**Background**
Small factories and warehouses keep goods on four-legged racks and move them by hand truck. Our catalogue needs a low-profile lifting AGV: a driverless vehicle that drives under a rack, raises it, carries it, turns it to face any way and sets it down. We expect to sell 200 a year.

**Goals**
- Carry 600 kg, with its centre up to 100 mm from the middle and up to 1 m above the floor.
- Travel at 1.5 m/s.
- Lift a rack's legs at least 25 mm clear of a level floor within 10 s, and keep it up without power.
- Turn a rack a quarter turn within 5 s, and turn beneath a rack that keeps its heading.
- Work eight hours between charges.
- Let one person push a dead vehicle away.

**Constraints**
- Racks: flat underside 340 mm above the floor; legs 1,400 mm clear apart both ways; two 30 mm locating holes, 540 mm apart.
- Floor: clean, dry concrete, with high and low spots up to 10 mm apart under the vehicle. It must hold its load on a 5 percent slope with the power off.
- Charging dock: two contacts, 92 mm between centres, 82 mm above the floor.
- Mass: at most 250 kg, for the customers' workshop hoists.
- Indoors, 5 to 40 °C.
- People walk in the aisles, so it must see them ahead, whichever way it drives, and stop short of them. ISO 3691-4 applies. The places where racks are picked up and set down can be closed to people.
- We have a fabrication and machine shop with an assembly and wiring floor. Regular suppliers cast, forge, mould, extrude, form plastics, cut gears, heat-treat, coat, make circuit boards and sell standard drives and controls.

## Design

The rack sets the size. Its underside is at 340 mm, so everything must fit below that when lowered, and the vehicle must turn on the spot inside 1,400 mm between the legs.

I put the two drive wheels on the cross axis through the middle and the lift on the same centre. If the drive axle sat 300 mm toward one end, a far corner of a 780 x 1,040 mm body would sweep a radius of about 870 mm, round a point only 806 mm from the nearest legs. With the axle central, the body and its bumpers turn within about 1,240 mm. The deck is at 310 mm, and its two pins reach 324 mm. Each pin's 26 mm collar locates a 30 mm rack hole, so the rack's weight lies on the deck and not on the collars. A 60 mm stroke brings the deck to 370 mm and the legs 30 mm off the floor.

**Six wheels that must all touch**

Two drive wheels need four castors to steady a load 1 m high. On a rigid frame, a 10 mm dip leaves a drive wheel hanging. Sprung drive wheels would follow the dip, but their grip doesn't grow with the load. To stop 800 kg at 0.8 m/s² takes 640 N, or 1.36 kN of wheel load at a friction of 0.47, which leaves some grip in hand. An empty vehicle of 200 kg weighs 1.96 kN, so its castors would keep only 0.60 kN between them.

So the frame hangs on three pivots. A rocker on each side joins a drive wheel, 200 mm ahead of its pivot, to a castor 160 mm behind it. A cross beam in front joins the other two castors. Each pivot takes a third of the weight: 800 × 9.81 / 3 = 2.6 kN. A drive wheel gets 160/360 of that, about 1.2 kN, and this load rises with the payload. The rockers swing ±3° and the cross beam ±3.5°. The worst mix of 10 mm high and low spots needs about 2.7°, at the cross beam, while the castors trail the same way, and 3.1° when they all swing inward. Rubber buffers act first, then steel lugs land on the seat pads.

The rockers and beam are 20 mm S355, laser-cut, with their bores finished after welding. All three pivots share one 25 mm pin, two 6205 bearings and the same spacers. The rockers are overhung, and that governs. With the load off centre and a stop in reverse, a pivot sees about 4.2 kN. Taken at the middle of the arm, 25.5 mm outside the near bearing, with 47 mm between bearings, this puts 4.2 × 72.5 / 47 = 6.5 kN on that bearing, against a static rating of 7.8 kN. The seats are cut from one aluminium extrusion and set by dowels. The rockers' pads are faced after the frame is welded, since they decide whether the drive wheels run parallel.

Each drive wheel has a 750 W servo of 2.39 N m and a 20:1 right-angle reducer, whose own bearings carry the 200 mm wheel. That gives 45 N m, or 450 N at the tread. Pulling away at 0.5 m/s² takes 400 N from the pair, plus about 120 N of rolling drag. At 3,000 rpm the wheel turns at 150 rpm, or 1.57 m/s. The spring brakes hold 1.8 × 20 / 0.1 = 360 N a wheel, before friction in the reducer helps. The 5 percent slope pulls 392 N against their 720 N.

**One screw with a hole through it**

Four small lifting screws would need a drive to keep them in step. I use one large screw in the middle, bored 80 mm, so that a camera can stand inside it and read a code under the rack. A second camera below it reads the floor.

A ball screw of the same 12 mm lead would need about 14 N m for 6.4 kN, but the load could run it back, and a single brake would hold the rack. A trapezoidal Tr 120 with two starts has a lead angle of 1.9° and locks itself. It takes 11.1 N m per kN at a friction of 0.15. The same 750 W servo, through 20:1 and gears of 30 and 90 teeth, gives 2.39 × 60 × 0.91 = 130 N m, rated here at 11 kN. At 50 rpm, 60 mm takes 6 s.

Payload, deck and carriage weigh 6.4 kN. A load 100 mm off centre adds 589 N m, which four 35 mm posts take through two dry liners each. The liners' centres are 36 mm apart, so each bears 589 / 4 / 0.036 = 4.1 kN, or 3.9 MPa on 35 x 30 mm. At a friction of 0.1, those eight liners add 3.3 kN of drag. The lift then needs 9.7 of its 11 kN.

The turntable is a bought slewing ring with 140 outer teeth, driven at 7:1 through a 40:1 reducer by a 400 W servo. A 600 kg rack 1.4 m square has about 600 × 1.4² / 6 = 196 kg m². Reaching 60°/s in 2 s takes 103 N m, and 250 N m is there. No wire goes to the deck, so it turns without end.

**Frame, skin and wiring**

At 200 a year I want laser-cut plate and bent sheet wherever they will do. The frame is a 6 mm base plate with 85 mm webs, MIG-welded. The lift bed and carriage are 20 mm aluminium plate, with their seats milled in one set-up, because four posts and a screw must run parallel. Gears are hobbed and case-hardened, and the nut is bronze. The wall is 1.5 mm steel, rolled and welded. The top cover is vacuum-formed ABS, which lets the radio out round the metal deck; its 7.5 mm holes for M5 screws leave it room to grow with heat. Its opening leaves 25 mm all round the carriage, so that no finger is trapped there.

Motors, reducers, castors, bearings, slewing ring, battery, drivers, scanners and safety controls are bought. Cables run in two trays beside the lift, with slack at each rocker and a loop to the carriage. The shell's buttons and contact edges end in one plug; its lights and depth camera unplug separately.

The welded frame comes first, then the rockers and cross beam. The lift is built on the bench and lowered in as one unit, and the turntable's motor is added after. The carriage is notched so that a driver reaches the bed screws past it. Most of the electrics, the shell, cover and deck follow. For service, the battery lifts straight out once deck, cover, plugs and retainers are off, and a belly plate opens the lift from below.

**Against the brief**

- 600 kg: met by calculation. The lift has 1.3 kN to spare with the load 100 mm off centre, provided the liners stay near a friction of 0.1. To be tested.
- 1.5 m/s: met on the level, 1.57 m/s at rated motor speed.
- Lift: met, 30 mm clear in 6 s, and self-locking.
- Quarter turn: about 3.5 s by calculation. Met.
- Turning between the legs: met, 1,240 mm of 1,400. The turntable turns back meanwhile; how well the rack keeps its heading is to be tested. Lowered height: met, 16 mm under the rack. Locating holes: met, with 2 mm of play, or 4 mm across the collars' flats, so docking accuracy is to be tested.
- Uneven floor: met by calculation. With the castors trailing, the worst spots need 2.7° of the cross beam's 3.5°. If they all swing inward as it reverses, 10/280 for the beam and 10/547 for the frame's lean make 0.054 rad, or 3.1°. Lugs cut for the rockers' 3° would land too soon, so the beam's are cut back further; that moment is to be tested. Slope: met, 392 N against the brakes' 720 N.
- Eight hours: not shown. 48 V × 40 Ah / 220 W = 8.7 h spends a new pack's whole charge, and the 220 W is a guess: the 24 V side draws 144 W, and rolling a full load at 1.5 m/s takes 120 × 1.5 = 180 W more. The duty cycle has to be worked out, and a bigger battery chosen if need be. The average draw is to be tested.
- Dead vehicle: a key frees the wheel brakes, and a socket behind the rear hatch takes a hand-carried 24 V battery if the pack is flat. Pushing effort is to be tested.
- Dock contacts: met, 92 mm between centres and 82 mm up. Temperature: to be tested.
- Mass: the sums here take 200 kg, but the drawn parts come to roughly 230 kg, too near the 250 kg limit to call. That adds 4 percent to the laden weight. The parts list has to be totalled, and plate lightened if it is over; to be weighed. Two M10 eyes take the places of the deck pins for hoisting; on a sling up to 45° from upright they hold 340 kg.
- People ahead: braking from 1.5 m/s at 0.8 m/s² takes 1.41 m, and the scanners' field is 1.9 m. The 0.49 m between must cover the response time, the scanners' error and a carried rack, whose legs stand at least 700 − 534 = 166 mm ahead of the bumper. I have yet to add these up; the field must grow if they don't fit. To be tested, with the rest of ISO 3691-4.

That stop is the weakest point. With the load 100 mm off centre, I estimate that at 1 m/s² the lighter drive wheel would need a friction of 0.59, and clean, dry polyurethane gives about 0.6. A damp floor would lengthen the stop. So the vehicle brakes at 0.8 m/s², which needs a friction of 0.8 × 0.59 = 0.47 with the load off to one side, or about 0.5 toward a front corner; the stop takes 1.5² / 1.6 = 1.41 m, and the scanners' field is 1.9 m. The price is that it halts for people farther off. Down a 5 percent slope, gravity takes 0.49 of the 0.8 m/s², so there it brakes at 0.3 m/s², from at most √(2 × 0.3 × 1.41) = 0.9 m/s. The computer sets both where its map marks such a slope. Nothing safety-rated backs the map, and from 1.5 m/s that stop would take 1.5² / 0.6 = 3.75 m. This stays open: the safety controller needs a slope signal of its own. The speed monitor picks the scanners' field by speed and can't tell a slope, so the field keeps its full 1.9 m from 0.9 m/s up, and below that it is sized for a stop at 0.3 m/s², on the level too.

The stop lasts 1.5 / 0.8 = 1.9 s on the level and 0.9 / 0.3 = 3 s down the slope. The safety controller therefore leaves the motors' torque on until the vehicle stands, for at most 3.3 s, and cuts it sooner if the speed monitor sees that it isn't slowing. If the power fails on the way, the spring brakes stop it alone at up to 1.1 m/s², which still takes nearly all the grip there is.

The second trade-off is at the sides. The scanners don't cover the flanks, which have only contact edges. The gap under the lowered deck's rim is 10 mm, and a self-locking screw can't feel a hand. So lifting, turning the deck and turning on the spot are enabled only where people are shut out.

design.py (build123d, millimetres) builds the pieces and their assembly, and ends with product, the parts list, where each made piece names the folder of its shop programs. Its other words: bodies: what moves as one, the first standing still; joins: how the copies of a body hold; joints: a tree, each at 0 in the pose drawn; stops: copies that meet at the end of a range; couples: gears, screws, belts and cables; rolls: how it runs on the floor; cables: drawn only; order: each copy with the way it comes from, and how far; show: about six seconds of the product at work; along: threaded on before the wire is fixed; bends: pressed aside as the other moves; carries: the load of its use; yearly: how many are made in a year; spec: the ratings, loads, sizes and flows of such a product; drives: what moves each axis; tools: tool points with their payload; unit: two parts of one bought reducer or screw; tolerances: datums, sizes and fits that matter, by piece. Part 1 of 5:

FILE: design.py
"""Low-profile lifting AGV. X across, Y along (the front at -Y), Z up; the origin lies on the floor between the drive wheels."""

import math
from functools import cache

from build123d import *


UP = (Align.CENTER, Align.CENTER, Align.MIN)
DOWN = (Align.CENTER, Align.CENTER, Align.MAX)
SIDES = (1, -1)
CLEAR = {3: 3.4, 4: 4.5, 5: 5.5, 6: 6.6, 8: 9, 10: 11}  # clearance holes, ISO 273
HEAD = {3: (5.5, 2.5), 4: (7, 3), 5: (8.5, 4), 6: (10, 5), 8: (13, 6), 10: (16, 8)}  # head and key, ISO 4762
COUNTERBORE = {5: (10, 5.5), 6: (11, 6.5), 8: (15, 8.5), 10: (18, 10.5)}  # diameter and depth
PITCH = {3: 0.5, 4: 0.7, 5: 0.8, 6: 1, 8: 1.25, 10: 1.5, 16: 2}  # coarse threads, ISO 261
SUNK_HEAD = 2.24  # head over thread, ISO 10642
LEAD_IN, M10_RELIEF = 0.5, 7.7  # chamfer at fits; thread relief, DIN 76


def polar(radius, angle, centre=(0, 0)):
    return (centre[0] + radius * math.cos(math.radians(angle)), centre[1] + radius * math.sin(math.radians(angle)))


def bolt_circle(diameter, count, start=0, centre=(0, 0)):
    return [polar(diameter / 2, start + 360 * k / count, centre) for k in range(count)]


def corners(x, y, centre=(0, 0)):
    return [(centre[0] + a * x, centre[1] + b * y) for a in SIDES for b in SIDES]


# ---- Body
LENGTH, WIDTH, HEIGHT = 1040, 780, 310
BOW_R, BOW_ANGLE, CORNER_R = 1700, 12, 30  # the ends' bow, its slope at the corners, the upright corners
GROUND_CLEARANCE, BASE_T = 32, 6
FLOOR = GROUND_CLEARANCE + BASE_T
SKIN = 1.5  # sheet of the shell
SEAM = 0.2  # root gap of the wall's weld
RIM_Z, CREASE_Z, TOP_Z = 273.5, 275, 290
COVER_T, COVER_BLEND, COVER_GAP = 4, 8, 0.5  # the gap lies over the wall
COVER_OPENING, COVER_OPENING_Y, COVER_OPENING_R = (424, 466), -36, 62  # 25 all round the carriage, the finger gap of ISO 13854
COVER_HOLE = 7.5  # leaves the plastic room to grow
GROOVE_Z, GROOVE_H, CHANNEL_H, CHANNEL_X = 197.5, 16, 40, 165
LIGHT_X, LIGHT_Y, LIGHT_H, LIGHT_T, LED_PITCH = 180, 230, 15, 2.5, 16.7
LIGHT_LEAD_Y, LEAD_HOLE = 245, 8
SLOT_H, FRONT_SLOT_Z, REAR_SLOT_Z = 35, 135, 112
FRONT_BACK = [(WIDTH / 2 - SKIN, -337), (283, -337), (190, -448)]  # the slot's back wall, from the side inward
REAR_BACK = [(WIDTH / 2 - SKIN, 385), (320, 414), (260, 425)]
LINER_R = 2
WINDOW, WINDOW_Z, PANE, PANE_T = (86, 46), 217, (106, 66), 2
START_AT, SWITCH_AT, SWITCH = (-226, 92), (320, 104), (54, 36)  # across and high on the front
FRONT_STOP_AT, CUP = (243, 96), (54, 52)
CUP_DEPTH = 18  # the latched head still stands 14 proud, for a palm to strike and fingers to twist
REAR_STOP_AT, RELEASE_AT, RELEASE_NOTCH = (-120, 232), (-58, 212), (3.2, 13)  # across and high on the rear; the brake release's key switch
HATCH_AT, HATCH, HATCH_LID, HATCH_LID_R, HATCH_SCREW = (98, 217), (100, 82), (138, 98), 8, 59  # over the breakers
BUTTON_HOLE = 22.3  # IEC 60947-5-1 panel hole
CHARGE_OPENING, CHARGE_Z = (144, 34), 82
BUMPER_Z, BUMPER_H, BUMPER_OUT, BUMPER_GAP = 47, 16, 14, 1
END_LEAD_X, SIDE_LEAD_Y = 150, 180  # where the bumpers' leads pass the wall
TAB_W, TAB_T, TAB_DROP, TAB_REACH, TAB_SCREW, TAB_Y = 64, 3, 35, 88, 76, 360  # cover tabs, whose screws the deck hides
FOOT_W, FOOT_T, FOOT_LEG, FOOT_SCREW, FOOT_Y = 30, 2, 32, 20, 260  # the shell's feet
CLINCH_HOLE, COVER_WASHER = 6.4, (5.3, 15, 1)  # M5 self-clinching nut; ISO 7093 washer
KERB_W, KERB_GAP, KERB_END, KERB_DOCK = 10, 1, 5, 92  # wide, to the wall, to a foot, half the gap at the charging block

# ---- Deck
DECK, DECK_BOW_R, DECK_BOW_ANGLE, DECK_RIM_T, DECK_OPENING = (990, 640), 1450, 11, 10, 190
DECK_T, DECK_BOSS = 15, 600  # thick round the slewing ring, where the payload bends it
DECK_Z = HEIGHT - DECK_T
DECK_PIN_X, DECK_PIN_FLANGE, DECK_PIN_D, DECK_PIN_H, DECK_PIN_COLLAR = 270, 26, 16, 14, 4
DECK_PINS = [(s * DECK_PIN_X, 0) for s in SIDES]
DECK_PIN_THREAD, DECK_PIN_STUD, DECK_PIN_RELIEF_L, DECK_PIN_FLATS = 10, 14, 3, 22  # to hoist the vehicle, two DIN 580 M10 eyes take the pins' places

# ---- Running gear
WHEEL_D, WHEEL_W, TRACK = 200, 50, 680
AXLE_Z = WHEEL_D / 2
HUB_D, HUB_RECESS, HUB_WEB, HUB_INSET, TREAD_R = 184, 170, 14, 15, 4
HUB_BORE, HUB_BOLTS, WHEEL_FLANGE, WHEEL_SPIGOT = 40, bolt_circle(63, 6, 30), 80, 6  # the reducer's output flange, size 63 of ISO 9409-1
ARM_T, ROCKER_X, BEAM_Y = 20, 300, -400
# The rocker pivots are the frame's rear tipping line, and set the drive wheels' share of the weight. With 600 kg, 1 m high and 100 off centre,
# the lighter drive wheel needs a friction of 0.59 for a stop at 1 m/s2 (0.51 with rolling drag), and the front castors stay down to 1.8 m/s2.
PIVOT_Y, PIVOT_Z, SWING, BEAM_SWING = 200, 110, 3, 3.5  # the cross beam needs 3.1 when the castors all swing inward
ROCKER_REACH, BEAM_REACH = 160, 170  # pivot to castor
REAR_CASTOR_X = 250  # inboard of the rocker, so that it balances the wheel's twist; the battery keeps it from going further in
ROCKER_RING, ROCKER_FLAT = 144, 66  # the ring round the reducer
ARM_BELLY, ARM_BACK, ARM_TIP = 39, 38, 16  # below the pivot, above the pivot, over the pad
WHEEL_LUG, CASTOR_LUG, BEAM_LUG, LUG_SLOPE = 112, (66, 76), (83, 89), 4  # from the pivot: the hard stops, which land on the seat pads
ROCKER_SLOT, BEAM_SLOT, ARM_SLOT_W = (-70, 64), (62, 54), 26  # from the pivot, and long
ROCKER_BUFFERS, BEAM_BUFFER, BUFFER_D, BUFFER_H, BUFFER_STUD, BUFFER_X = (48, -88), 69, 20, 20, 10, 296  # they take up the swing before the lugs land
CASTOR_D, CASTOR_H, CASTOR_TRAIL, CASTOR_W, CASTOR_LEG, CASTOR_PLATE_T = 75, 98, 30, 58, 14, 6
PAD, PAD_T, CASTOR_BOLTS, CASTOR_WELL = (104, 84), 12, corners(40, 30), 160
ROCKER_PAD = (106, 100)  # reaches from the castor out under the rocker
PIN_D, PIN_HEAD, PIN_HEAD_H, PIN_THREAD, PIN_THREAD_L, PIN_RELIEF = 25, 36, 6, 16, 31, (13, 4)
PIN_KEY, PIN_SOCKET, PIN_DRILLED = 12, 10, 15  # hexagon socket in the head: across flats, deep, drilled
PIN_WASHER = (17, 45, 6)  # hardened, DIN 6340
BEARING_D, BEARING_W = 52, 15  # 6205
SPACER_D, RING_L, SLEEVE_L = 32, 8, 32
PIVOT_STACK = ARM_T + 2 * RING_L + 2 * BEARING_W + SLEEVE_L
PIN_L = PIVOT_STACK - 2
SEAT_L, SEAT_W, SEAT_TOP, SEAT_FOOT_W, SEAT_FOOT_T, SEAT_LIP, SEAT_LIP_D = 72, 70, 35, 116, 14, 3, 46
SEAT_GAP = RING_L - SEAT_LIP
SEAT_BOLT_X, SEAT_BOLT_Z, SEAT_DOWEL_HOLE = 47, 22, 8.06  # two dowels set the toe of each wheel
SEAT_BOLTS = corners(SEAT_BOLT_X, SEAT_BOLT_Z, (0, SEAT_L / 2))
SEAT_DOWELS = [(s * SEAT_BOLT_X, SEAT_L / 2) for s in SIDES]
SEAT_DROP = PIVOT_Z - FLOOR - PAD_T
CLIP_GROOVE, CLIP_SLOT = 55, 2.15  # DIN 472 for a bore of 52
CLIP_Z = SEAT_LIP + 2 * BEARING_W + SLEEVE_L + 0.2
FORK_END, FORK_PLAY, FORK_DROP, FORK_BOLT_Z = 7, 3, 43, 40  # the cross beam's seat: beyond each bearing, beside the beam, the slot under the pivot
FORK_L = PIVOT_STACK - RING_L + 2 * FORK_END
FORK_SLOT_Z, FORK_SLOT_W = FORK_END + BEARING_W + RING_L - FORK_PLAY, ARM_T + 2 * FORK_PLAY
FORK_GROOVES = (FORK_END - 0.1 - CLIP_SLOT, FORK_L - FORK_END + 0.1)
GUARD_W, GUARD_T, GUARD_X, GUARD_HALF, GUARD_H, GUARD_SLOPE, GUARD_FOOT, GUARD_SCREW = 58, 2, 346, 112, 180, 62, 28, 129

# ---- Frame
WEB_T, WEB_H, WEB_X, WEB_NOSE, WEB_FRONT, WEB_END = 6, 85, 165, -300, -173, 410
CROSS_Y, CROSS_TIP = 130, (276, 24)  # the cross web, ahead of the rocker seats
PAD_STOCK, SEAT_PAD_HALF, PAD_LAND = 15, 64, (200, 140)  # the seat pads are faced after welding, from this corner outward
PAD_STRIP_X, PAD_STRIP_Y = (280, 306), (72, 278)  # the part of a rocker's pad under its lugs and buffers
BEAM_PAD_BAR = (180, 26)  # under the cross beam's lugs and buffers
PAD_RELIEF = 12  # in the base plate under each hole of a seat pad, so that drill, tap and reamer run out
HALVING = 0.2  # play where two webs cross
KEEL_X, KEEL_TIP = SEAT_PAD_HALF + WEB_T / 2, (-380, 24)  # a keel either side of the front seat pad, and its tip: along and high
BED_HALF, BED_FRONT, BED_REAR, RAIL_W, REAR_RAIL_W, RAIL_T = 185, -200, 172, 32, 48, 12
BED_SIDE_BOLT, BED_FRONT_BOLT, BED_REAR_BOLT = (175, 66), (170, -186), (96, 161)  # all outside the slewing ring, for a driver from above
BED_BOLTS = [*corners(*BED_SIDE_BOLT), *[(s * x, y) for s in SIDES for x, y in (BED_FRONT_BOLT, BED_REAR_BOLT)]]
WEB_WINDOW, WEB_WINDOW_Y, CROSS_WINDOW, CROSS_WINDOW_X = (64, 54), 84, (40, 54), 132  # cable ways
TUNNEL, TUNNEL_AT = (34, 40), (156, 84)  # the cable way across the frame, between the cross web and the battery: along and high
WHEEL_WELL, ROCKER_WELL, CAMERA_WELL = (64, 180), (46, 116), 56
BELLY, BELLY_OPENING, BELLY_Y = (400, 222), (312, 174), 7  # a hand's way from below to the lift motor's plugs, and its lid
BELLY_BOLTS = [*[(s * 188, BELLY_Y + y) for s in SIDES for y in (-77, 0, 77)], *corners(60, 99, (0, BELLY_Y))]
MOTOR_WELL, MOTOR_WELL_AT = (96, 130), (232, -170)  # the wheel motors dip into these as the rockers swing
BATTERY_WELL = (230, 170)

# ---- Gearmotors: square flange, pilot, bolt circle, screw, shaft, its length, whole length (IEC 60072 servo flanges)
BIG_MOTOR = dict(frame=80, pilot=70, circle=90, screw=6, shaft=19, key=6, reach=35, length=150)  # 750 W
SMALL_MOTOR = dict(frame=60, pilot=50, circle=70, screw=5, shaft=14, key=5, reach=30, length=130)  # 400 W
MOTOR_FLANGE, ENCODER_L, BRAKE_L, PLUG_H = 8, 24, 32, 16
# Reducers: the input lies "drop" under the mounting face and its flange "arm" from the output; "tip" is the shaft's tapped hole, DIN 332
WHEEL_REDUCER = dict(motor=BIG_MOTOR, frame=80, ratio=20, drop=58, arm=75, nose=100, nose_l=18, bolts=bolt_circle(120, 8, 22.5), screw=8, shaft=HUB_BORE)
LIFT_REDUCER = dict(motor=BIG_MOTOR, frame=80, ratio=20, drop=54, arm=75, nose=60, nose_l=30, bolts=bolt_circle(90, 4, 45), screw=6, shaft=22, shoulder=33, key=6, tip=(8, 19))
TURN_REDUCER = dict(motor=SMALL_MOTOR, frame=70, ratio=40, drop=45, arm=55, nose=60, nose_l=13, bolts=bolt_circle(82, 4, 45), screw=6, shaft=22, shoulder=15, key=6, tip=(8, 19))
KEYWAY = {5: (3, 2.3), 6: (3.5, 2.8), 8: (4, 3.3)}  # depth in shaft and hub, DIN 6885
KEY_L, PINION_KEY_L, PINION_WASHER = 18, 28, (8.4, 30, 2)

# ---- Lift
STROKE, OVERRUN, PLATE_T = 60, 2, 20
BED_Z = FLOOR + WEB_H + RAIL_T
BED_TOP = BED_Z + PLATE_T
MODULE, BACKLASH, GEAR_TEETH, LIFT_PINION_TEETH, GEAR_W, PINION_W = 2.5, 0.12, 90, 30, 20, 32
GEAR_HOLES, GEAR_HOLE, GEAR_KEY = bolt_circle(172, 12, 15), 25, 8
LIFT_PINION_ANGLE = -124
LIFT_PINION_AT = polar(MODULE * (GEAR_TEETH + LIFT_PINION_TEETH) / 2, LIFT_PINION_ANGLE)
JOURNAL_D, THRUST_D, THRUST_H, RADIAL_D, RADIAL_W = 100, 135, 25, 125, 13  # bearings 51120 and 61820
HOUSING_D, HOUSING_FLANGE, HOUSING_FLANGE_T, HOUSING_RIM, HOUSING_DROP, HOUSING_WEB, HOUSING_BORE = 150, 190, 8, 19, 30, 8, 117
HOUSING_FIT, HOUSING_BOLTS, THRUST_SINK = HOUSING_D - 0.1, bolt_circle(172, 6, 26), 5
THRUST_Z = BED_TOP - THRUST_SINK
RADIAL_Z = THRUST_Z - HOUSING_WEB - RADIAL_W
GEAR_Z = THRUST_Z + THRUST_H
SHOULDER_Z = GEAR_Z + GEAR_W
SCREW_D, THREAD_PITCH, STARTS, SCREW_BORE, SCREW_RELIEF, SCREW_TOP = 120, 6, 2, 80, 12, 300  # Tr 120 x 12 P6, ISO 2904
LEAD = STARTS * THREAD_PITCH
THREAD_DEPTH, THREAD_ROOT, FLANK_PLAY = 3.5, 1.93, 0.3
SCREW_L = SCREW_TOP - SHOULDER_Z
CIRCLIP_GROOVE, CIRCLIP_SLOT, CIRCLIP_T = 96.5, 3.15, 3  # DIN 471 for a shaft of 100
CIRCLIP_DROP = SHOULDER_Z - RADIAL_Z + 0.2
JOURNAL_L = SHOULDER_Z - RADIAL_Z + 10
SLEW_H, SLEW_STEP, SLEW_BORE, SLEW_RACE, SLEW_BALL, SLEW_TEETH, SLEW_TEETH_W, TURN_PINION_TEETH = 30, 5, 220, 285, 14, 140, 22, 20
SLEW_INNER_BOLTS, SLEW_OUTER_BOLTS, SLEW_DOWELS = bolt_circle(248, 8, 22.5), bolt_circle(320, 8, 22.5), bolt_circle(248, 2, 90)
DOWEL_D, DOWEL_L, DOWEL_SEAT, DOWEL_VENT = 8, 24, 7.98, 4  # pressed half way in
DOWEL_DEPTH = DOWEL_L / 2 + 0.5
CARRIAGE_TOP = DECK_Z - SLEW_H - SLEW_STEP
CARRIAGE_Z = CARRIAGE_TOP - PLATE_T
TURN_PINION_AT = (0, -MODULE * (SLEW_TEETH + TURN_PINION_TEETH) / 2)
HOOD_HALF, HOOD_LEG, HOOD_H, HOOD_FOOT, HOOD_BOLTS = 33, 21, 27, (22, 20), [(s * 46, -4) for s in SIDES]  # the turn pinion's guard
CARRIAGE_MARGIN, CARRIAGE_NOSE = 37, (138, 44)  # round the posts; half width and reach past the pinion
NOTCH_R = 8  # the carriage is notched over the screws of the bed and the harness trays
NUT_D, NUT_FLANGE, NUT_FLANGE_T, NUT_PILOT, NUT_DROP, NUT_BOLTS, WIPER_T = 140, 180, 14, 5, 29, bolt_circle(160, 6), 3
NIPPLE_R, NIPPLE_ANGLE, NIPPLE_HOLE, GREASE_WAY, GREASE_PLUG = 80, 30, 12, 3, (5, 6)  # the nut is greased through the deck's opening
NIPPLE_AT = polar(NIPPLE_R, NIPPLE_ANGLE)
CAP_BORE, CAP_H, CAP_T, CAP_R, CAP_HOLE, CAP_PANE = 128, 43, 1.5, 3, 84, 112  # the cap over the screw
POST_X, POST_Y, POST_D, POST_TOP, POST_PLAY, POST_RELIEF = 150, 135, 35, DECK_Z - 2, 0.1, 4
POST_FOOT, POST_FOOT_H, POST_SPIGOT, POST_SPIGOT_L, POST_BOLTS, POST_SCREW_SINK = 70, 10, 20, 4, bolt_circle(52, 4, 45), 9.5
POSTS = corners(POST_X, POST_Y)
BUSH_SEAT, BUSH_PILOT, BUSH_FLANGE, BUSH_FLANGE_T, BUSH_BOLTS = 48, 17, 72, 8, bolt_circle(60, 4, 45)
LINER_D, LINER_L, LINER_SPAN = 39, 30, 66  # two wrapped bushes 35 x 39 x 30, ISO 3547, both on the post at full lift
BUSH_DROP = CARRIAGE_Z - OVERRUN - POST_FOOT_H - BED_TOP
ROD_X, ROD_D, ROD_HEAD, ROD_HEAD_L, ROD_STUD, ROD_RELIEF_L = 135, 14, 22, 20, 18, 3  # stop rods, whose studs take thread lock
ROD_FLAG, ROD_FLAG_L = 30, 10  # the collar that the limit switches see
ROD_KEY, ROD_SOCKET, ROD_DRILLED = 8, 8, 12  # hexagon socket in the head: across flats, deep, drilled
ROD_L = CARRIAGE_Z - BED_Z + STROKE + OVERRUN
HOME_AT, TARGET_PROUD = (-115, -200), 1.5  # the turntable's home switch, and its steel target in the deck
TARGET_SINK = 6 - TARGET_PROUD
PROBE_D, PROBE_L, PROBE_HOLE, PROBE_GAP, PROBE_NUT = 12, 60, 12.5, 2, 4  # M12 x 1 proximity switch, set by its nuts to half its range
LIMIT_HEIGHTS, LIMIT_Y = (23, 89), 34  # the lift's limit switches above the belly plate

# ---- Electrics
BATTERY, BATTERY_Y, BATTERY_BOLT_X = (310, 240, 137), 299, 132
BATTERY_PLUGS_Y, BATTERY_PLUGS = 396, dict(switch=-120, plus=-24, minus=30, signal=76, charge=122)  # each plug's lead goes to one side only
RETAINER, RETAINER_BOLT = (52, 36, 52), (14, 24)  # the battery's brackets: wide, high, foot
PANEL, PANEL_T, PANEL_Y, PANEL_Z = (204, 200), 6, 298, 180  # the two equipment plates
PANEL_BOLTS = corners(65, 10, (0, -80))
RETAINER_BOLTS = [(s * RETAINER_BOLT[0], FLOOR + BATTERY[2] + RETAINER_BOLT[1] - PANEL_Z) for s in SIDES]
DRIVER, DRIVER_PITCH, DRIVER_Z, DRIVER_BOLT, UNIT_EAR_T = (40, 100, 85), 46, 32, 58, 3
DRIVERS = [(DRIVER_PITCH * (k - 1.5), DRIVER_Z) for k in range(4)]
DIN_W, DIN_H, DIN_L, DIN_BOLT, DIN_GAP = 35, 7.5, 222, 70, 0.5  # top-hat rail, EN 60715
BREAKER, CONTACTOR, CONVERTER, SAFETY, MONITOR, END_CLAMP = (17.5, 82, 70), (35, 84, 66), (40, 100, 100), (45, 100, 110), (22.5, 100, 110), (6, 50, 32)  # wide, high, deep
BRAKE_RELAY, RESCUE_SOCKET = (22.5, 100, 110), (17.5, 82, 66)  # wide, high, deep
WIRE_ENTRY = 27  # over the rail, where a conductor enters the end face of a breaker or a contactor
BREAKER_AT, BREAKER_RAIL_L, BREAKER_RAIL_BOLT = (-HATCH_AT[0], 425, HATCH_AT[1]), 76, 18  # the breakers' own rail, behind the battery and facing the hatch
BREAKER_BRACKET, BREAKER_BRACKET_Z, BREAKER_BOLT_Y, BREAKER_BOLT_Z = (54, 112, 49), 219, 388, (204, 234)  # high, face, leg
CONNECTOR, CONNECTOR_Y, CONNECTOR_PLUG_H, CONNECTOR_BOLT = (28, 84, 34), 85, 36, (30, 14)  # between frame and shell, on the left harness tray
TRAY, TRAY_T, TRAY_Y, STANDOFF_L = (350, 172), 5, -350, 130  # control tray
TRAY_BOLTS = corners(84, 77)
TRAY_TOP = FLOOR + STANDOFF_L + TRAY_T
COMPUTER, COMPUTER_X, COMPUTER_BOLTS = (130, 104, 56), -96, corners(71, 36)
RADIO, RADIO_X, RADIO_BOLTS = (30, 90, 60), 8, [(0, s * 52) for s in SIDES]
BOARD, BOARD_T, BOARD_R, BOARD_X, BOARD_LIFT, BOARD_BOLTS = (120, 80), 1.6, 3, 105, 10, corners(55, 35)
BOARD_POST_HOLE = 4.2  # M3 self-clinching standoff
BOARD_Z = TRAY_TOP - TRAY_T + BOARD_LIFT
DUCT_T, DUCT_FOOT_X, DUCT_IN, DUCT_OUT, DUCT_RISE, DUCT_LIP, DUCT_FOOT_L, DUCT_L = 2, 166, 188, 276, 33, 22, 194, 260  # harness trays
DUCT_BOLTS, DUCT_WAY, DUCT_WAY_AT = [(BED_SIDE_BOLT[0], s * 88) for s in SIDES], (56, 44), (232, 84)
SCANNER_D, SCANNER_BODY_H, SCANNER_HOOD_H, SCANNER_SINK, SCANNER_BOLT = 60, 48, 37, 5, (20, 10)
FRONT_SCANNER_AT = (320, -400)
REAR_SCANNER_Y = 470
BRACKET_T, SCANNER_BRACKET, SCANNER_FEET = 3, (60, 66, 44), [(s * 18, 0) for s in SIDES]  # wide, high, foot
CAMERA, CAMERA_HEIGHTS, CAMERA_BOLT = (40, 40, 44), (76, 191), 12  # code cameras
MAST_T, MAST_H, MAST_FOOT, MAST_FEET = 4, 216, 60, [(0, 46), (0, 70)]
LIMIT_BRACKET, LIMIT_FEET = (35, 100, 32), [(s * 11.5, 20) for s in SIDES]
DEPTH_CAMERA, DEPTH_CAMERA_Y, DEPTH_BOLT, DEPTH_BRACKET = (80, 26, 30), -486, 22, (64, 58, 28)
CHARGER, CHARGER_Y, CHARGER_FEET, CHARGE_PAD, CHARGE_PAD_X = (170, 12, 66), 509, [(s * 68, -18) for s in SIDES], (40, 26), 46
RELAY, RELAY_AT, RELAY_FEET = (44, 36, 47), (120, 460), [(0, s * 26) for s in SIDES]
RESISTOR, RESISTOR_AT, RESISTOR_FEET = (40, 130, 20), (322, -235), [(0, s * 73) for s in SIDES]
SOUNDER_D, SOUNDER_H, SOUNDER_AT, SOUNDER_FEET = 56, 32, (-322, -195), corners(27, 27)
SCANNER_PLUG_Z, BATTERY_PLUG_H, TERMINAL_H, DRIVER_PORTS = 36, 16, 10, dict(supply=40, motor=24, encoder=8, logic=-8, stop=-24, bus=-40)
COMPUTER_PORTS, PORT_Z, PORT_OUT = (-50, -30, -10, 10, 30, 50), 24, 4
BOARD_PLUGS = {  # keyed sockets along the I/O board's two long edges
    "supply": (-42, 32), "low": (-27, 32), "high": (-11, 32), "home": (5, 32), "left": (20, 32), "sounder": (34, 32),
    "computer": (-36, -32), "drivers": (-20, -32), "right": (34, -32)}


# ======== Shared sketches and features


def plan(inset=0, length=LENGTH, width=WIDTH, bow=BOW_R, angle=BOW_ANGLE):
    """The outline from above: straight sides, bowed ends, round corners."""
    a, x = math.radians(angle), width / 2 - inset
    peak = length / 2 - bow + (bow - inset) / math.cos(a)
    y = peak - x * math.tan(a)
    with BuildSketch() as outline:
        Polygon((x, y), (0, peak), (-x, y), (-x, -y), (0, -peak), (x, -y), align=None)
        fillet([v for v in outline.vertices() if abs(v.X) > 1], CORNER_R - inset)
        fillet([v for v in outline.vertices() if abs(v.X) < 1], bow - inset)
    return outline.sketch


def on_bow(x, z, end=-1, inset=0):
    """The plane that touches the front (-1) or the rear (1), x to the right of its middle as seen from outside."""
    a = math.asin(x / BOW_R)
    out = Vector(-end * math.sin(a), end * math.cos(a))
    return Plane(Vector(0, end * (LENGTH / 2 - BOW_R), z) + out * (BOW_R - inset), x_dir=(-out.Y, out.X), z_dir=out)


def hatch_screws(origin):
    """The planes of the hatch's two screws, on the bow either side of a place."""
    return [Plane(origin * Pos(0, 0, -BOW_R) * Rot(0, s * math.degrees(HATCH_SCREW / BOW_R), 0) * Pos(0, 0, BOW_R)) for s in SIDES]


def flank(outer, inner, x):
    """A band along the right side and round its corners, which ends square on each bow at x."""
    front, rear = on_bow(x, 0), on_bow(-x, 0, 1)
    ends = [p.origin + p.z_dir * reach for p, reach in ((front, -30), (front, 30), (rear, 30), (rear, -30))]
    with BuildSketch() as band:
        add(plan(outer))
        add(plan(inner), mode=Mode.SUBTRACT)
        Polygon(*[(p.X, p.Y) for p in ends[:2]], (WIDTH, -LENGTH), (WIDTH, LENGTH), *[(p.X, p.Y) for p in ends[2:]], align=None, mode=Mode.INTERSECT)
    return band.sketch


def offset_line(points, t):
    """The corners of a line that runs t to the left of the given one."""
    ways = [(Vector(b) - Vector(a)).normalized() for a, b in zip(points, points[1:])]
    left = [Vector(-w.Y, w.X) for w in (ways[0], *ways, ways[-1])]
    return [Vector(p) + (a + b) * (t / (1 + a.dot(b))) for p, a, b in zip(points, left, left[1:])]


def folded(points, t, r):
    """The section of a bent strip: t thick to the left of the points, with inside radius r."""
    near, far = [Vector(p) for p in points], offset_line(points, t)
    with BuildSketch() as section:
        Polygon(*[(p.X, p.Y) for p in near + far[::-1]], align=None)
        for k in range(1, len(near) - 1):
            turns_left = (near[k] - near[k - 1]).cross(near[k + 1] - near[k]).Z > 0
            inside, outside = (far[k], near[k]) if turns_left else (near[k], far[k])
            fillet(section.vertices().sort_by_distance(inside)[0], r)
            fillet(section.vertices().sort_by_distance(outside)[0], r + t)
    return section.sketch


def turned(*points):
    """The half section of a round piece from (diameter, z) corners; a third number chamfers that corner."""
    with BuildSketch(Plane.XZ) as section:
        Polygon(*[(p[0] / 2, p[1]) for p in points], align=None)
        for d, z, size in (p for p in points if len(p) == 3):
            chamfer(section.vertices().sort_by_distance((d / 2, z))[0], size)
    return section.sketch


def holes(points, d, plane=Plane.XY, depth=None):
    """Round holes at points of a plane: right through, or so deep under it."""
    with BuildSketch(plane) as circles:
        with Locations(*points):
            Circle(d / 2)
    extrude(circles.sketch, amount=-(depth or LENGTH), both=not depth, mode=Mode.SUBTRACT)


def counterbores(points, size, plane):
    holes(points, CLEAR[size], plane)
    holes(points, COUNTERBORE[size][0], plane, COUNTERBORE[size][1])


def lead_in(part, z, *diameters):
    """Chamfers the mouths of the bores of these diameters at height z."""
    mouths = part.edges().filter_by(GeomType.CIRCLE).filter_by_position(Axis.Z, z - 0.01, z + 0.01)
    chamfer([e for e in mouths if any(abs(2 * e.radius - d) < 0.01 for d in diameters)], LEAD_IN)


def flats(across, z, height):
    with BuildSketch(Plane.XY.offset(z)) as cuts:
        with Locations(*[(0, s * across) for s in SIDES]):
            Rectangle(2 * across, across)
    extrude(cuts.sketch, amount=height, mode=Mode.SUBTRACT)


@cache
def toothed(teeth):
    """An involute spur wheel of 20 degrees, with a tooth on +x."""
    pitch = MODULE * teeth / 2
    base, root, tip = pitch * math.cos(math.radians(20)), pitch - 1.25 * MODULE, pitch + MODULE
    roll = lambda r: math.sqrt(max(r * r / base**2 - 1, 0)) - math.acos(min(base / r, 1))
    half = lambda r: math.degrees((math.pi * MODULE / 2 - BACKLASH) / (2 * pitch) + roll(pitch) - roll(r))
    low = max(base, pitch - MODULE)
    foot, step, edges = half(low) + math.degrees(0.15 * MODULE / root), 360 / teeth, []
    for k in range(teeth):
        at = lambda r, angle: Vector(polar(r, k * step + angle))
        for s in SIDES:
            edges.append(Edge.make_three_point_arc(*[at(r, s * half(r)) for r in (low, pitch, tip)]))
            edges.append(Edge.make_line(at(root, s * foot), at(low, s * half(low))))
        edges.append(Edge.make_line(at(tip, -half(tip)), at(tip, half(tip))))
        edges.append(Edge.make_line(at(root, foot), at(root, step - foot)))
    outline = Face(Wire(edges))
    return outline if outline.normal_at().Z > 0 else -outline


def angle_section(high, foot, t):
    """An L with its heel at the origin, the foot along +x and the upright along +y."""
    return folded([(0, high), (0, 0), (foot, 0)], t, t)


# ======== Shell


def make_shell_wall():
    with BuildPart() as groove:
        extrude(Pos(0, 0, GROOVE_Z) * flank(-5, 5, LIGHT_X - 0.5), amount=GROOVE_H / 2, both=True)
        fillet([e for e in groove.edges().filter_by(GeomType.LINE) if abs(e.length - 10) < 0.1 and e.center().X < LIGHT_X + 5], 7)
    with BuildPart() as wall:
        with BuildSketch(Plane.XY.offset(FLOOR)):
            add(plan())
            add(plan(SKIN), mode=Mode.SUBTRACT)
            with Locations((0, LENGTH / 2)):
                Rectangle(SEAM, 10, mode=Mode.SUBTRACT)  # butt-welded and dressed
        extrude(amount=RIM_Z - COVER_GAP - FLOOR)
        add([groove.part, groove.part.rotate(Axis.Z, 180)], mode=Mode.SUBTRACT)
        for back, z in ((FRONT_BACK, FRONT_SLOT_Z), (REAR_BACK, REAR_SLOT_Z)):
            with Locations((0, back[0][1] + math.copysign(100, back[0][1]), z)):
                Box(2 * WIDTH, 200, SLOT_H, align=UP, mode=Mode.SUBTRACT)
        for plane, size in ((on_bow(0, WINDOW_Z), WINDOW), (on_bow(*FRONT_STOP_AT), CUP), (on_bow(*REAR_STOP_AT, 1), CUP), (on_bow(*SWITCH_AT), SWITCH), (on_bow(0, CHARGE_Z, 1), CHARGE_OPENING),
                            (on_bow(*HATCH_AT, 1), HATCH)):
            with BuildSketch(plane):
                RectangleRounded(*size, 3)
            extrude(amount=5, both=True, mode=Mode.SUBTRACT)
        holes([(0, 0)], BUTTON_HOLE, on_bow(*START_AT).offset(1), 5)
        with BuildSketch(on_bow(*RELEASE_AT, 1)):
            Circle(BUTTON_HOLE / 2)
            Rectangle(*RELEASE_NOTCH, align=(Align.CENTER, Align.MIN))
        extrude(amount=5, both=True, mode=Mode.SUBTRACT)
        for plane in hatch_screws(on_bow(*HATCH_AT, 1).location):
            holes([(0, 0)], CLINCH_HOLE, plane.offset(1), 5)
        for s in SIDES:
            holes([(0, 0)], LEAD_HOLE, on_bow(END_LEAD_X, BUMPER_Z, s).offset(1), 5)
            holes([(0, 0)], LEAD_HOLE, Plane((s * (WIDTH / 2 + 1), s * SIDE_LEAD_Y, BUMPER_Z), z_dir=(s, 0, 0)), 5)
    return wall.part


def make_light_channel():
    """Spot-welded behind the groove; the light strips are bonded to it."""
    with BuildPart() as channel:
        extrude(flank(SKIN, 2 * SKIN, CHANNEL_X), amount=CHANNEL_H / 2, both=True)
        holes([(s * LIGHT_LEAD_Y, 0) for s in SIDES], LEAD_HOLE, Plane.YZ)
    return channel.part


def make_light_strip():
    with BuildPart() as strip:
        with BuildSketch():
            add(flank(SKIN - LIGHT_T, SKIN, LIGHT_X))
            with Locations((0, -LIGHT_Y)):
                Rectangle(2 * WIDTH, LENGTH, align=(Align.CENTER, Align.MAX), mode=Mode.INTERSECT)
        extrude(amount=LIGHT_H / 2, both=True)
        face = Wire(strip.faces().sort_by(Axis.Z)[-1].outer_wire().edges().filter_by(lambda e: e.length > 5 and e.distance_to(plan(SKIN).wire().moved(Pos(0, 0, LIGHT_H / 2))) > 1))
        fillet([e for e in strip.edges() if abs(e.length - LIGHT_T) < 0.1], 7)
        count = int(face.length / LED_PITCH)
        spots = [(face @ ((k + 0.5) / count), face % ((k + 0.5) / count)) for k in range(count)]
        with Locations(*[Plane((p.X, p.Y, 0), z_dir=(w.Y, -w.X, 0)) for p, w in spots]):
            Cylinder(3, 1.2)  # the LEDs' lenses
    return strip.part


def back_line(back):
    """A slot's back wall across the whole width, with the vehicle's inside to its left."""
    line = [(-x, y) for x, y in back] + back[::-1]
    return line if back[0][1] < 0 else line[::-1]


def slot_back(back):
    with BuildPart() as wall:
        with BuildSketch():
            add(folded(back_line(back), SKIN, LINER_R))
        extrude(amount=SLOT_H)
        ends = back_line(back)[:2]
        slope = abs((ends[1][1] - ends[0][1]) / (ends[1][0] - ends[0][0]))
        for face in wall.faces().filter_by(lambda f: slope > 0 and abs(f.center().X) > WIDTH / 2 - 2 * SKIN):
            extrude(face, amount=-SKIN * slope, mode=Mode.SUBTRACT)
    return wall.part


def slot_plate(back, scanners=()):
    end = math.copysign(LENGTH, back[0][1])
    edge = [(p.X, p.Y) for p in offset_line(back_line(back), 3 * SKIN)]
    first, last = (math.copysign(WIDTH, edge[0][0]), edge[0][1]), (math.copysign(WIDTH, edge[-1][0]), edge[-1][1])
    with BuildPart() as plate:
        with BuildSketch():
            add(plan(SKIN))
            Polygon(*edge[::-1], first, (first[0], end), (last[0], end), last, align=None, mode=Mode.INTERSECT)
        extrude(amount=SKIN)
        if scanners:
            holes(scanners, SCANNER_D + 6)
    return plate.part


def make_front_slot_back():
    return slot_back(FRONT_BACK)


def make_rear_slot_back():
    return slot_back(REAR_BACK)


def make_front_slot_floor():
    return slot_plate(FRONT_BACK, [(s * FRONT_SCANNER_AT[0], FRONT_SCANNER_AT[1]) for s in SIDES])


def make_front_slot_roof():
    return slot_plate(FRONT_BACK)


def make_rear_slot_floor():
    return slot_plate(REAR_BACK, [(0, REAR_SCANNER_Y)])


def make_rear_slot_roof():
    return slot_plate(REAR_BACK)


def make_button_cup():
    """The recess of a stop button: a folded box, open toward +z."""
    with BuildPart() as cup:
        for plane, span, width in ((Plane.XZ, *CUP), (Plane.YZ, *CUP[::-1])):
            x = span / 2 + SKIN
            with BuildSketch(plane):
                add(folded([(-x, CUP_DEPTH), (-x, -SKIN), (x, -SKIN), (x, CUP_DEPTH)], SKIN, SKIN))
            extrude(amount=width / 2 - SKIN, both=True)
            with BuildSketch(plane):
                with Locations(*[(s * (x - SKIN / 2), 2 * SKIN) for s in SIDES]):
                    Rectangle(SKIN, CUP_DEPTH - 2 * SKIN, align=(Align.CENTER, Align.MIN))
            extrude(amount=width / 2 - SEAM, both=True)
        holes([(0, 0)], BUTTON_HOLE)
    return cup.part


def make_cover_tab():
    """Its back lies on the wall at x = 0, its top under the cover at z = 0."""
    knee = TOP_Z - CREASE_Z + 2
    with BuildPart() as tab:
        with BuildSketch(Plane.XZ):
            add(folded([(TAB_REACH, 0), (knee, 0), (0, -knee), (0, -TAB_DROP)], TAB_T, TAB_T))
        extrude(amount=TAB_W / 2, both=True)
        holes([(TAB_SCREW, 0)], CLINCH_HOLE)
    return tab.part


def make_shell_foot():
    with BuildPart() as foot:
        extrude(Plane.XZ * angle_section(FOOT_LEG, FOOT_LEG, FOOT_T), amount=FOOT_W / 2, both=True)
        holes([(FOOT_SCREW, 0)], CLEAR[6])  # wide, since the shell is a weldment
    return foot.part


TABS = [*[Location((s * (WIDTH / 2 - SKIN), y, TOP_Z - COVER_T), (0, 0, 90 + 90 * s)) for s in SIDES for y in (-TAB_Y, 0, TAB_Y)],
        *[Location((0, s * (LENGTH / 2 - SKIN - TAB_W**2 / (8 * BOW_R)), TOP_Z - COVER_T), (0, 0, -90 * s)) for s in SIDES]]
COVER_BOLTS = [tuple((tab * Pos(TAB_SCREW, 0)).position)[:2] for tab in TABS]


def cover_form(under, low, blend=COVER_BLEND):
    """The cover's face, or the face so far under it, carried on down to the height low."""
    slope = TOP_Z - CREASE_Z
    flare = under * math.sqrt(2) - (CREASE_Z - low)
    with BuildPart() as form:
        extrude(Pos(0, 0, low - 1) * plan(flare), amount=TOP_Z - under - low + 1)
        chamfer(form.edges().group_by(Axis.Z)[-1], slope - under + CREASE_Z - low)
        fillet(form.edges().group_by(Axis.Z)[-1], blend - under)
    return form.part


def make_top_cover():
    with BuildPart() as cover:
        extrude(Pos(0, 0, RIM_Z) * plan(), amount=TOP_Z - RIM_Z)
        chamfer(cover.edges().group_by(Axis.Z)[-1], TOP_Z - CREASE_Z)
        fillet(cover.edges().group_by(Axis.Z)[-1], COVER_BLEND)
        add(cover_form(COVER_T, RIM_Z - 1), mode=Mode.SUBTRACT)
        with BuildSketch():
            with Locations((0, COVER_OPENING_Y)):
                RectangleRounded(*COVER_OPENING, COVER_OPENING_R)
        extrude(amount=HEIGHT, mode=Mode.SUBTRACT)
        holes(COVER_BOLTS, COVER_HOLE)
    return cover.part


def make_window():
    """Bent to the front's inside, which touches z = 0."""
    inside, half = BOW_R - SKIN, math.degrees(PANE[0] / 2 / BOW_R)
    with BuildPart() as pane:
        with BuildSketch(Plane.YZ):
            with Locations((0, -PANE_T / 2)):
                Rectangle(PANE[1], PANE_T)
        revolve(axis=Axis((0, 0, -inside), (0, 1, 0)), revolution_arc=2 * half)
    with BuildPart() as window:
        add(pane.part.rotate(Axis((0, 0, -inside), (0, 1, 0)), -half))
    return window.part


def make_hatch_lid():
    """Rolled to the rear's outside, which touches z = 0."""
    with BuildPart() as lid:
        with BuildSketch(Plane.XZ):
            with Locations((0, -BOW_R)):
                Circle(BOW_R + SKIN)
                Circle(BOW_R, mode=Mode.SUBTRACT)
        extrude(amount=HATCH_LID[1], both=True)
        with BuildSketch():
            RectangleRounded(*HATCH_LID, HATCH_LID_R)
        extrude(amount=10, both=True, mode=Mode.INTERSECT)
        for plane in hatch_screws(Pos()):
            holes([(0, 0)], CLEAR[5], plane.offset(3), 6)
    return lid.part


def bumper(beyond):
    """A length of contact edge from the middle of one corner to the middle of the next."""
    rim = plan().wire()
    edges = [e for e in rim.edges() if beyond(e.center())]
    for arc in rim.edges().filter_by(GeomType.CIRCLE).filter_by(lambda e: e.radius < 2 * CORNER_R):
        gap = BUMPER_GAP / arc.length
        edges += [half for half in (arc.trim(0, 0.5 - gap), arc.trim(0.5 + gap, 1)) if any(half.distance_to(e) < 0.01 for e in edges[:3] if beyond(e.center()))]
    path = Wire(edges)
    start, way = path @ 0, path % 0
    out = Vector(way.Y, -way.X) * math.copysign(1, Vector(way.Y, -way.X).dot(start))
    with BuildPart() as edge:
        with BuildSketch(Plane(start, x_dir=out, z_dir=way)) as section:
            Rectangle(BUMPER_OUT, BUMPER_H, align=(Align.MIN, Align.CENTER))
            fillet(section.vertices().group_by(Axis.X)[-1], 7)
            with Locations((BUMPER_OUT / 2, 0)):
                Circle(3.5, mode=Mode.SUBTRACT)  # the switching chamber
        sweep(path=path)
    return edge.part


def make_end_bumper():
    return bumper(lambda p: p.Y < -LENGTH / 4 and abs(p.X) < WIDTH / 2 - 20)


def make_side_bumper():
    return bumper(lambda p: p.X > WIDTH / 2 - 0.1)


# ======== Deck


def make_deck():
    with BuildPart() as deck:
        extrude(Pos(0, 0, DECK_T - DECK_RIM_T) * plan(0, *DECK, DECK_BOW_R, DECK_BOW_ANGLE), amount=DECK_RIM_T)
        Cylinder(DECK_BOSS / 2, DECK_T, align=UP)
        holes([(0, 0)], DECK_OPENING)
        with Locations(*[(x, y, DECK_T) for x, y in SLEW_OUTER_BOLTS]):
            CounterSinkHole(CLEAR[8] / 2, SUNK_HEAD * 8 / 2, counter_sink_angle=90)
        holes(DECK_PINS, DECK_PIN_THREAD)
        holes([HOME_AT], 6)  # the home switch's target
        holes([HOME_AT], COUNTERBORE[6][0], Plane.XY.offset(TARGET_SINK), TARGET_SINK)
    return deck.part


def make_deck_pin():
    with BuildPart() as pin:
        revolve(turned((0, -DECK_PIN_STUD), (DECK_PIN_THREAD, -DECK_PIN_STUD, 1), (DECK_PIN_THREAD, -DECK_PIN_RELIEF_L), (M10_RELIEF, -DECK_PIN_RELIEF_L), (M10_RELIEF, 0),
                       (DECK_PIN_FLANGE, 0), (DECK_PIN_FLANGE, DECK_PIN_COLLAR, 1), (DECK_PIN_D, DECK_PIN_COLLAR), (DECK_PIN_D, DECK_PIN_H), (0, DECK_PIN_H)))
        fillet(pin.edges().group_by(Axis.Z)[-1], 6)
        flats(DECK_PIN_FLATS, 0, DECK_PIN_COLLAR)
    return pin.part


# ======== Where things stand


def facing(origin, x, z):
    return Plane(origin, x_dir=x, z_dir=z).location


def seen_from_above(places, points):
    return [tuple((place * Pos(*p)).position)[:2] for place in places for p in points]


X, Y, Z = Vector(1, 0, 0), Vector(0, 1, 0), Vector(0, 0, 1)
FLIP = Rot(180, 0, 0)
ROCKERS = [facing((s * ROCKER_X, PIVOT_Y, PIVOT_Z), Y, X) for s in SIDES]
BEAM = facing((0, BEAM_Y, PIVOT_Z), X, -Y)
# A pivot's z runs from under the pin's head in along the pin; its y points up.
PIVOTS = [*[facing((s * (ROCKER_X + ARM_T / 2), PIVOT_Y, PIVOT_Z), -s * Y, -s * X) for s in SIDES], facing((0, BEAM_Y - ARM_T / 2 - RING_L - BEARING_W, PIVOT_Z), -X, Y)]
SEATS, FORK = [p * Pos(0, 0, ARM_T + SEAT_GAP) for p in PIVOTS[:2]], PIVOTS[2] * Pos(0, 0, -FORK_END)
SEAT_SOLES = [p * Location((0, -SEAT_DROP, length / 2), (-90, 0, 0)) for p, length in zip([*SEATS, FORK], (SEAT_L, SEAT_L, FORK_L))]
SOLE_BOLTS = [corners(SEAT_BOLT_X, z) for z in (SEAT_BOLT_Z, SEAT_BOLT_Z, FORK_BOLT_Z)]
CASTORS = [*[Pos(s * REAR_CASTOR_X, PIVOT_Y + ROCKER_REACH, CASTOR_H) for s in SIDES], *[Pos(s * BEAM_REACH, BEAM_Y, CASTOR_H) for s in SIDES]]
CASTOR_SEATS = [castor * Rot(0, 0, 90) for castor in CASTORS]
BUFFERS = [*[(s * BUFFER_X, PIVOT_Y + reach) for s in SIDES for reach in ROCKER_BUFFERS], *[(s * BEAM_BUFFER, BEAM_Y) for s in SIDES]]
# The holes of the right, the left and the front seat pad: screws, dowels, buffers
PAD_HOLES = [(seen_from_above([sole], SOLE_BOLTS[k]), seen_from_above([sole], [(x, 0) for x, _ in SEAT_DOWELS]), BUFFERS[2 * k:2 * k + 2]) for k, sole in enumerate(SEAT_SOLES)]
GUARDS = [Pos(s * GUARD_X, 0, FLOOR) for s in SIDES]
GUARD_FEET = [(0, s * GUARD_SCREW) for s in SIDES]
WHEEL_DRIVES = [facing((s * (ROCKER_X - ARM_T / 2), 0, AXLE_Z), -Y, s * X) for s in SIDES]
WHEEL_SEAT = TRACK / 2 - WHEEL_W / 2 + HUB_INSET - (ROCKER_X - ARM_T / 2)  # the output flange, from the reducer's face
WHEELS = [d * Pos(0, 0, WHEEL_SEAT - HUB_INSET) for d in WHEEL_DRIVES]
LIFT_DRIVE, TURN_DRIVE = Pos(*LIFT_PINION_AT, BED_Z), Pos(*TURN_PINION_AT, CARRIAGE_Z)
LIFT_OUTPUT = LIFT_DRIVE * Rot(0, 0, LIFT_PINION_ANGLE + 180 / LIFT_PINION_TEETH)
TURN_OUTPUT = TURN_DRIVE * Rot(0, 0, 180 / TURN_PINION_TEETH)
PINIONS = [LIFT_OUTPUT * Pos(0, 0, LIFT_REDUCER["shoulder"]), TURN_OUTPUT * Pos(0, 0, TURN_REDUCER["shoulder"])]


def motor_place(drive, reducer, plugs):
    """A motor on its reducer's flange, with its plugs toward that way."""
    flange, shaft = (drive * Pos(reducer["arm"], 0, -reducer["drop"])).position, -Plane(drive).x_dir
    return facing(flange, plugs.cross(shaft), shaft)


MOTORS = [*[motor_place(d, WHEEL_REDUCER, Z) for d in WHEEL_DRIVES], motor_place(LIFT_DRIVE, LIFT_REDUCER, Y)]
TURN_MOTOR = motor_place(TURN_DRIVE, TURN_REDUCER, -Y)
HOOD_PLACE = Pos(*TURN_PINION_AT, CARRIAGE_TOP)
BUSHES, POST_STANDS = [Pos(x, y, CARRIAGE_Z) for x, y in POSTS], [Pos(x, y, BED_TOP) for x, y in POSTS]
RODS = [(s * ROD_X, 0) for s in SIDES]
FEET = [Location((s * (WIDTH / 2 - SKIN), k * FOOT_Y, FLOOR), (0, 0, 90 + 90 * s)) for s in SIDES for k in SIDES]
START, RELEASE, HATCH_PLACE = on_bow(*START_AT).location, on_bow(*RELEASE_AT, 1).location, on_bow(*HATCH_AT, 1).location
HATCH_SCREWS = [plane.location for plane in hatch_screws(HATCH_PLACE)]
CUPS = [on_bow(*at, end, CUP_DEPTH + SKIN + 0.25).location for at, end in ((FRONT_STOP_AT, -1), (REAR_STOP_AT, 1))]
SCANNER_STANDS = [*[Pos(s * FRONT_SCANNER_AT[0], FRONT_SCANNER_AT[1], FLOOR) for s in SIDES], Location((0, REAR_SCANNER_Y, FLOOR), (0, 0, 180))]
SCANNER_LIFTS = [z - SCANNER_SINK - SCANNER_BODY_H - FLOOR for z in (FRONT_SLOT_Z, FRONT_SLOT_Z, REAR_SLOT_Z)]

SCANNERS = [stand * Pos(0, 0, lift) for stand, lift in zip(SCANNER_STANDS, SCANNER_LIFTS)]
MAST, LIMIT_STAND = Pos(0, 0, GROUND_CLEARANCE), Pos(-ROD_X, LIMIT_Y, GROUND_CLEARANCE)
CAMERAS = [MAST * Location((0, 0, z), (0, turn, 0)) for z, turn in zip(CAMERA_HEIGHTS, (180, 0))]
PROBES = [*[facing((-ROD_X, ROD_FLAG / 2 + PROBE_GAP, GROUND_CLEARANCE + z), X, -Y) for z in LIMIT_HEIGHTS], Pos(*HOME_AT, DECK_Z - TARGET_PROUD - PROBE_GAP)]
PROBE_GRIPS = [*[(LIMIT_Y - ROD_FLAG / 2 - PROBE_GAP, BRACKET_T)] * 2, (DECK_Z - TARGET_PROUD - PROBE_GAP - CARRIAGE_TOP, PLATE_T)]  # face to plate, plate
DEPTH_STAND = Pos(0, DEPTH_CAMERA_Y + DEPTH_CAMERA[1] / 2, FRONT_SLOT_Z + SLOT_H + SKIN)
DEPTH_LIFT = WINDOW_Z - (FRONT_SLOT_Z + SLOT_H + SKIN)
CHARGER_STAND, RESISTOR_STAND, SOUNDER_STAND = Pos(0, CHARGER_Y, FLOOR), Pos(*RESISTOR_AT, FLOOR), Pos(*SOUNDER_AT, FLOOR)
RELAY_STAND = Pos(*RELAY_AT, FLOOR)
PANELS = [facing((s * (WEB_X + WEB_T / 2), PANEL_Y, PANEL_Z), s * Y, s * X) for s in SIDES]
DRIVER_PLACES = [PANELS[0] * Pos(x, y, PANEL_T) for x, y in DRIVERS]
DRIVER_EARS, DIN_BOLTS = [(0, s * DRIVER_BOLT) for s in SIDES], [(s * DIN_BOLT, 0) for s in SIDES]
DIN = PANELS[1] * Pos(0, DRIVER_Z, PANEL_T)
BREAKER_RAIL, BREAKER_RAIL_BOLTS = facing(BREAKER_AT, -X, Y), [(s * BREAKER_RAIL_BOLT, 0) for s in SIDES]
BREAKER_STAND = Pos(-WEB_X - WEB_T / 2, BREAKER_AT[1], BREAKER_BRACKET_Z)
BREAKER_BOLTS = [(PANEL_Y - BREAKER_BOLT_Y, z - PANEL_Z) for z in BREAKER_BOLT_Z]
BREAKER_RAIL_TAPS = [(BREAKER_AT[0] - BREAKER_STAND.position.X + x, BREAKER_AT[2] - BREAKER_BRACKET_Z) for x, _ in BREAKER_RAIL_BOLTS]
ROWS = [(DIN, [END_CLAMP, CONTACTOR, CONTACTOR, CONVERTER, SAFETY, MONITOR, BRAKE_RELAY, END_CLAMP]), (BREAKER_RAIL, [END_CLAMP, BREAKER, BREAKER, RESCUE_SOCKET, END_CLAMP])]
K1, K2, DCDC, SAFE, SPEED, K3, MAIN, AUX, RESCUE = 1, 2, 3, 4, 5, 6, 9, 10, 11  # places on the two rails
DIN_ROW = [unit for _, row in ROWS for unit in row]
DIN_PLACES = [rail * Pos((sum(u[0] + DIN_GAP for u in row[:k]) - sum(u[0] + DIN_GAP for u in row[k + 1:])) / 2, 0, DIN_H) for rail, row in ROWS for k in range(len(row))]
RETAINERS = [Location((s * (WEB_X + WEB_T / 2), PANEL_Y, FLOOR + BATTERY[2]), (0, 0, 90 + 90 * s)) for s in SIDES]
RETAINER_FOOT_BOLT = WEB_X + WEB_T / 2 - BATTERY_BOLT_X
DUCTS = [Location((0, 0, BED_TOP), (0, 0, turn)) for turn in (0, 180)]
CONNECTOR_PLACE = Pos(-DUCT_OUT - CONNECTOR[0] / 2, CONNECTOR_Y, BED_TOP + DUCT_RISE + DUCT_T)
CONNECTOR_BOLTS = [(s * CONNECTOR_BOLT[0], CONNECTOR_BOLT[1]) for s in SIDES]
ON_TRAY = Pos(0, TRAY_Y, TRAY_TOP)
COMPUTER_PLACE, RADIO_PLACE, BOARD_PLACE = ON_TRAY * Pos(COMPUTER_X, 0), ON_TRAY * Pos(RADIO_X, 0), Pos(BOARD_X, TRAY_Y, BOARD_Z)
STANDOFFS = seen_from_above([ON_TRAY], TRAY_BOLTS)

BASE_TAPS = {
    4: seen_from_above([SOUNDER_STAND], SOUNDER_FEET),
    5: [*seen_from_above(GUARDS, GUARD_FEET), *seen_from_above(FEET, [(FOOT_SCREW, 0)]), *seen_from_above(SCANNER_STANDS, SCANNER_FEET), *BELLY_BOLTS,
        *seen_from_above([CHARGER_STAND], CHARGER_FEET), *seen_from_above([RESISTOR_STAND], RESISTOR_FEET),
        *seen_from_above([RELAY_STAND], RELAY_FEET)],
    6: STANDOFFS}
BELLY_TAPS = [*MAST_FEET, *seen_from_above([LIMIT_STAND], LIMIT_FEET)]
WEB_BOLTS = [(PANEL_Y + x, PANEL_Z - FLOOR + y) for x, y in PANEL_BOLTS]
ROCKER_AXLE = (-PIVOT_Y, AXLE_Z - PIVOT_Z)
REDUCER_BOLTS = [(ROCKER_AXLE[0] + x, ROCKER_AXLE[1] + y) for x, y in WHEEL_REDUCER["bolts"]]
LIFT_REDUCER_BOLTS, TURN_REDUCER_BOLTS = seen_from_above([LIFT_DRIVE], LIFT_REDUCER["bolts"]), seen_from_above([TURN_DRIVE], TURN_REDUCER["bolts"])
BED_TAPS = {5: seen_from_above(DUCTS, DUCT_BOLTS), 8: HOUSING_BOLTS}
POST_SCREWS = seen_from_above(POST_STANDS, POST_BOLTS)
CARRIAGE_TAPS = {5: seen_from_above([HOOD_PLACE], HOOD_BOLTS), 6: [*seen_from_above(BUSHES, BUSH_BOLTS), NIPPLE_AT], 8: SLEW_INNER_BOLTS, 10: RODS}
PANEL_TAPS = {4: [(x, y + e) for x, y in DRIVERS for _, e in DRIVER_EARS], 5: [*RETAINER_BOLTS, *BREAKER_BOLTS, *[(x, DRIVER_Z) for x, _ in DIN_BOLTS]], 6: PANEL_BOLTS}
TRAY_TAPS = [*[(COMPUTER_X + x, y) for x, y in COMPUTER_BOLTS], *[(RADIO_X + x, y) for x, y in RADIO_BOLTS]]
BOARD_POSTS = [(BOARD_X + x, y) for x, y in BOARD_BOLTS]


# ======== Frame: a MIG-welded box on the base plate, with a web and a faced pad out to each rocker pivot, and two keels and a plain pad out to the front one


def make_base_plate():
    with BuildPart() as base:
        with BuildSketch():
            add(plan())
            with Locations(*[(s * (TRACK / 2 + 1), 0) for s in SIDES]):
                RectangleRounded(*WHEEL_WELL, 8, mode=Mode.SUBTRACT)
            with Locations(*[(s * (ROCKER_X - 9), 0) for s in SIDES]):
                RectangleRounded(*ROCKER_WELL, 12, mode=Mode.SUBTRACT)
            with Locations(*[(s * MOTOR_WELL_AT[0], MOTOR_WELL_AT[1]) for s in SIDES]):
                RectangleRounded(*MOTOR_WELL, 8, mode=Mode.SUBTRACT)
            with Locations((0, BATTERY_Y)):
                RectangleRounded(*BATTERY_WELL, 30, mode=Mode.SUBTRACT)
            with Locations((0, BELLY_Y)):
                RectangleRounded(*BELLY_OPENING, 20, mode=Mode.SUBTRACT)
        extrude(amount=BASE_T)
        holes(seen_from_above(CASTORS, [(0, 0)]), CASTOR_WELL)
        holes([p for pad in PAD_HOLES for points in pad for p in points], PAD_RELIEF)
        holes([SOUNDER_AT, *bolt_circle(32, 6, 0, SOUNDER_AT)], 9)
        for size, points in BASE_TAPS.items():
            holes(points, size)
    return base.part


def make_belly_plate():
    """Shuts the lift's box from below, and brings the code cameras and the limit switches out with it."""
    with BuildPart() as plate:
        with BuildSketch():
            with Locations((0, BELLY_Y)):
                RectangleRounded(*BELLY, 12)
        extrude(amount=BASE_T)
        holes([(0, 0)], CAMERA_WELL)
        holes(BELLY_TAPS, 5)
        with Locations(*[Pos(x, y) * FLIP for x, y in BELLY_BOLTS]):
            CounterSinkHole(CLEAR[5] / 2, SUNK_HEAD * 5 / 2, counter_sink_angle=90)
    return plate.part


def kerb(x, y, size):
    """The part of a band inside the wall that lies beyond (x, y). It locates the shell, and backs it behind the bumpers."""
    with BuildPart() as strip:
        with BuildSketch():
            add(plan(SKIN + KERB_GAP))
            add(plan(SKIN + KERB_GAP + KERB_W), mode=Mode.SUBTRACT)
            with Locations((x, y)):
                Rectangle(*size, align=Align.MIN, mode=Mode.INTERSECT)
        extrude(amount=BASE_T)
    return strip.part


def make_front_kerb():
    return kerb(-WIDTH, -LENGTH, (2 * WIDTH, LENGTH - FOOT_Y - FOOT_W / 2 - KERB_END))


def make_rear_kerb():
    return kerb(KERB_DOCK, FOOT_Y + FOOT_W / 2 + KERB_END, (WIDTH, LENGTH))


def make_side_kerb():
    half = FOOT_Y - FOOT_W / 2 - KERB_END
    return kerb(0, -half, (WIDTH, 2 * half))
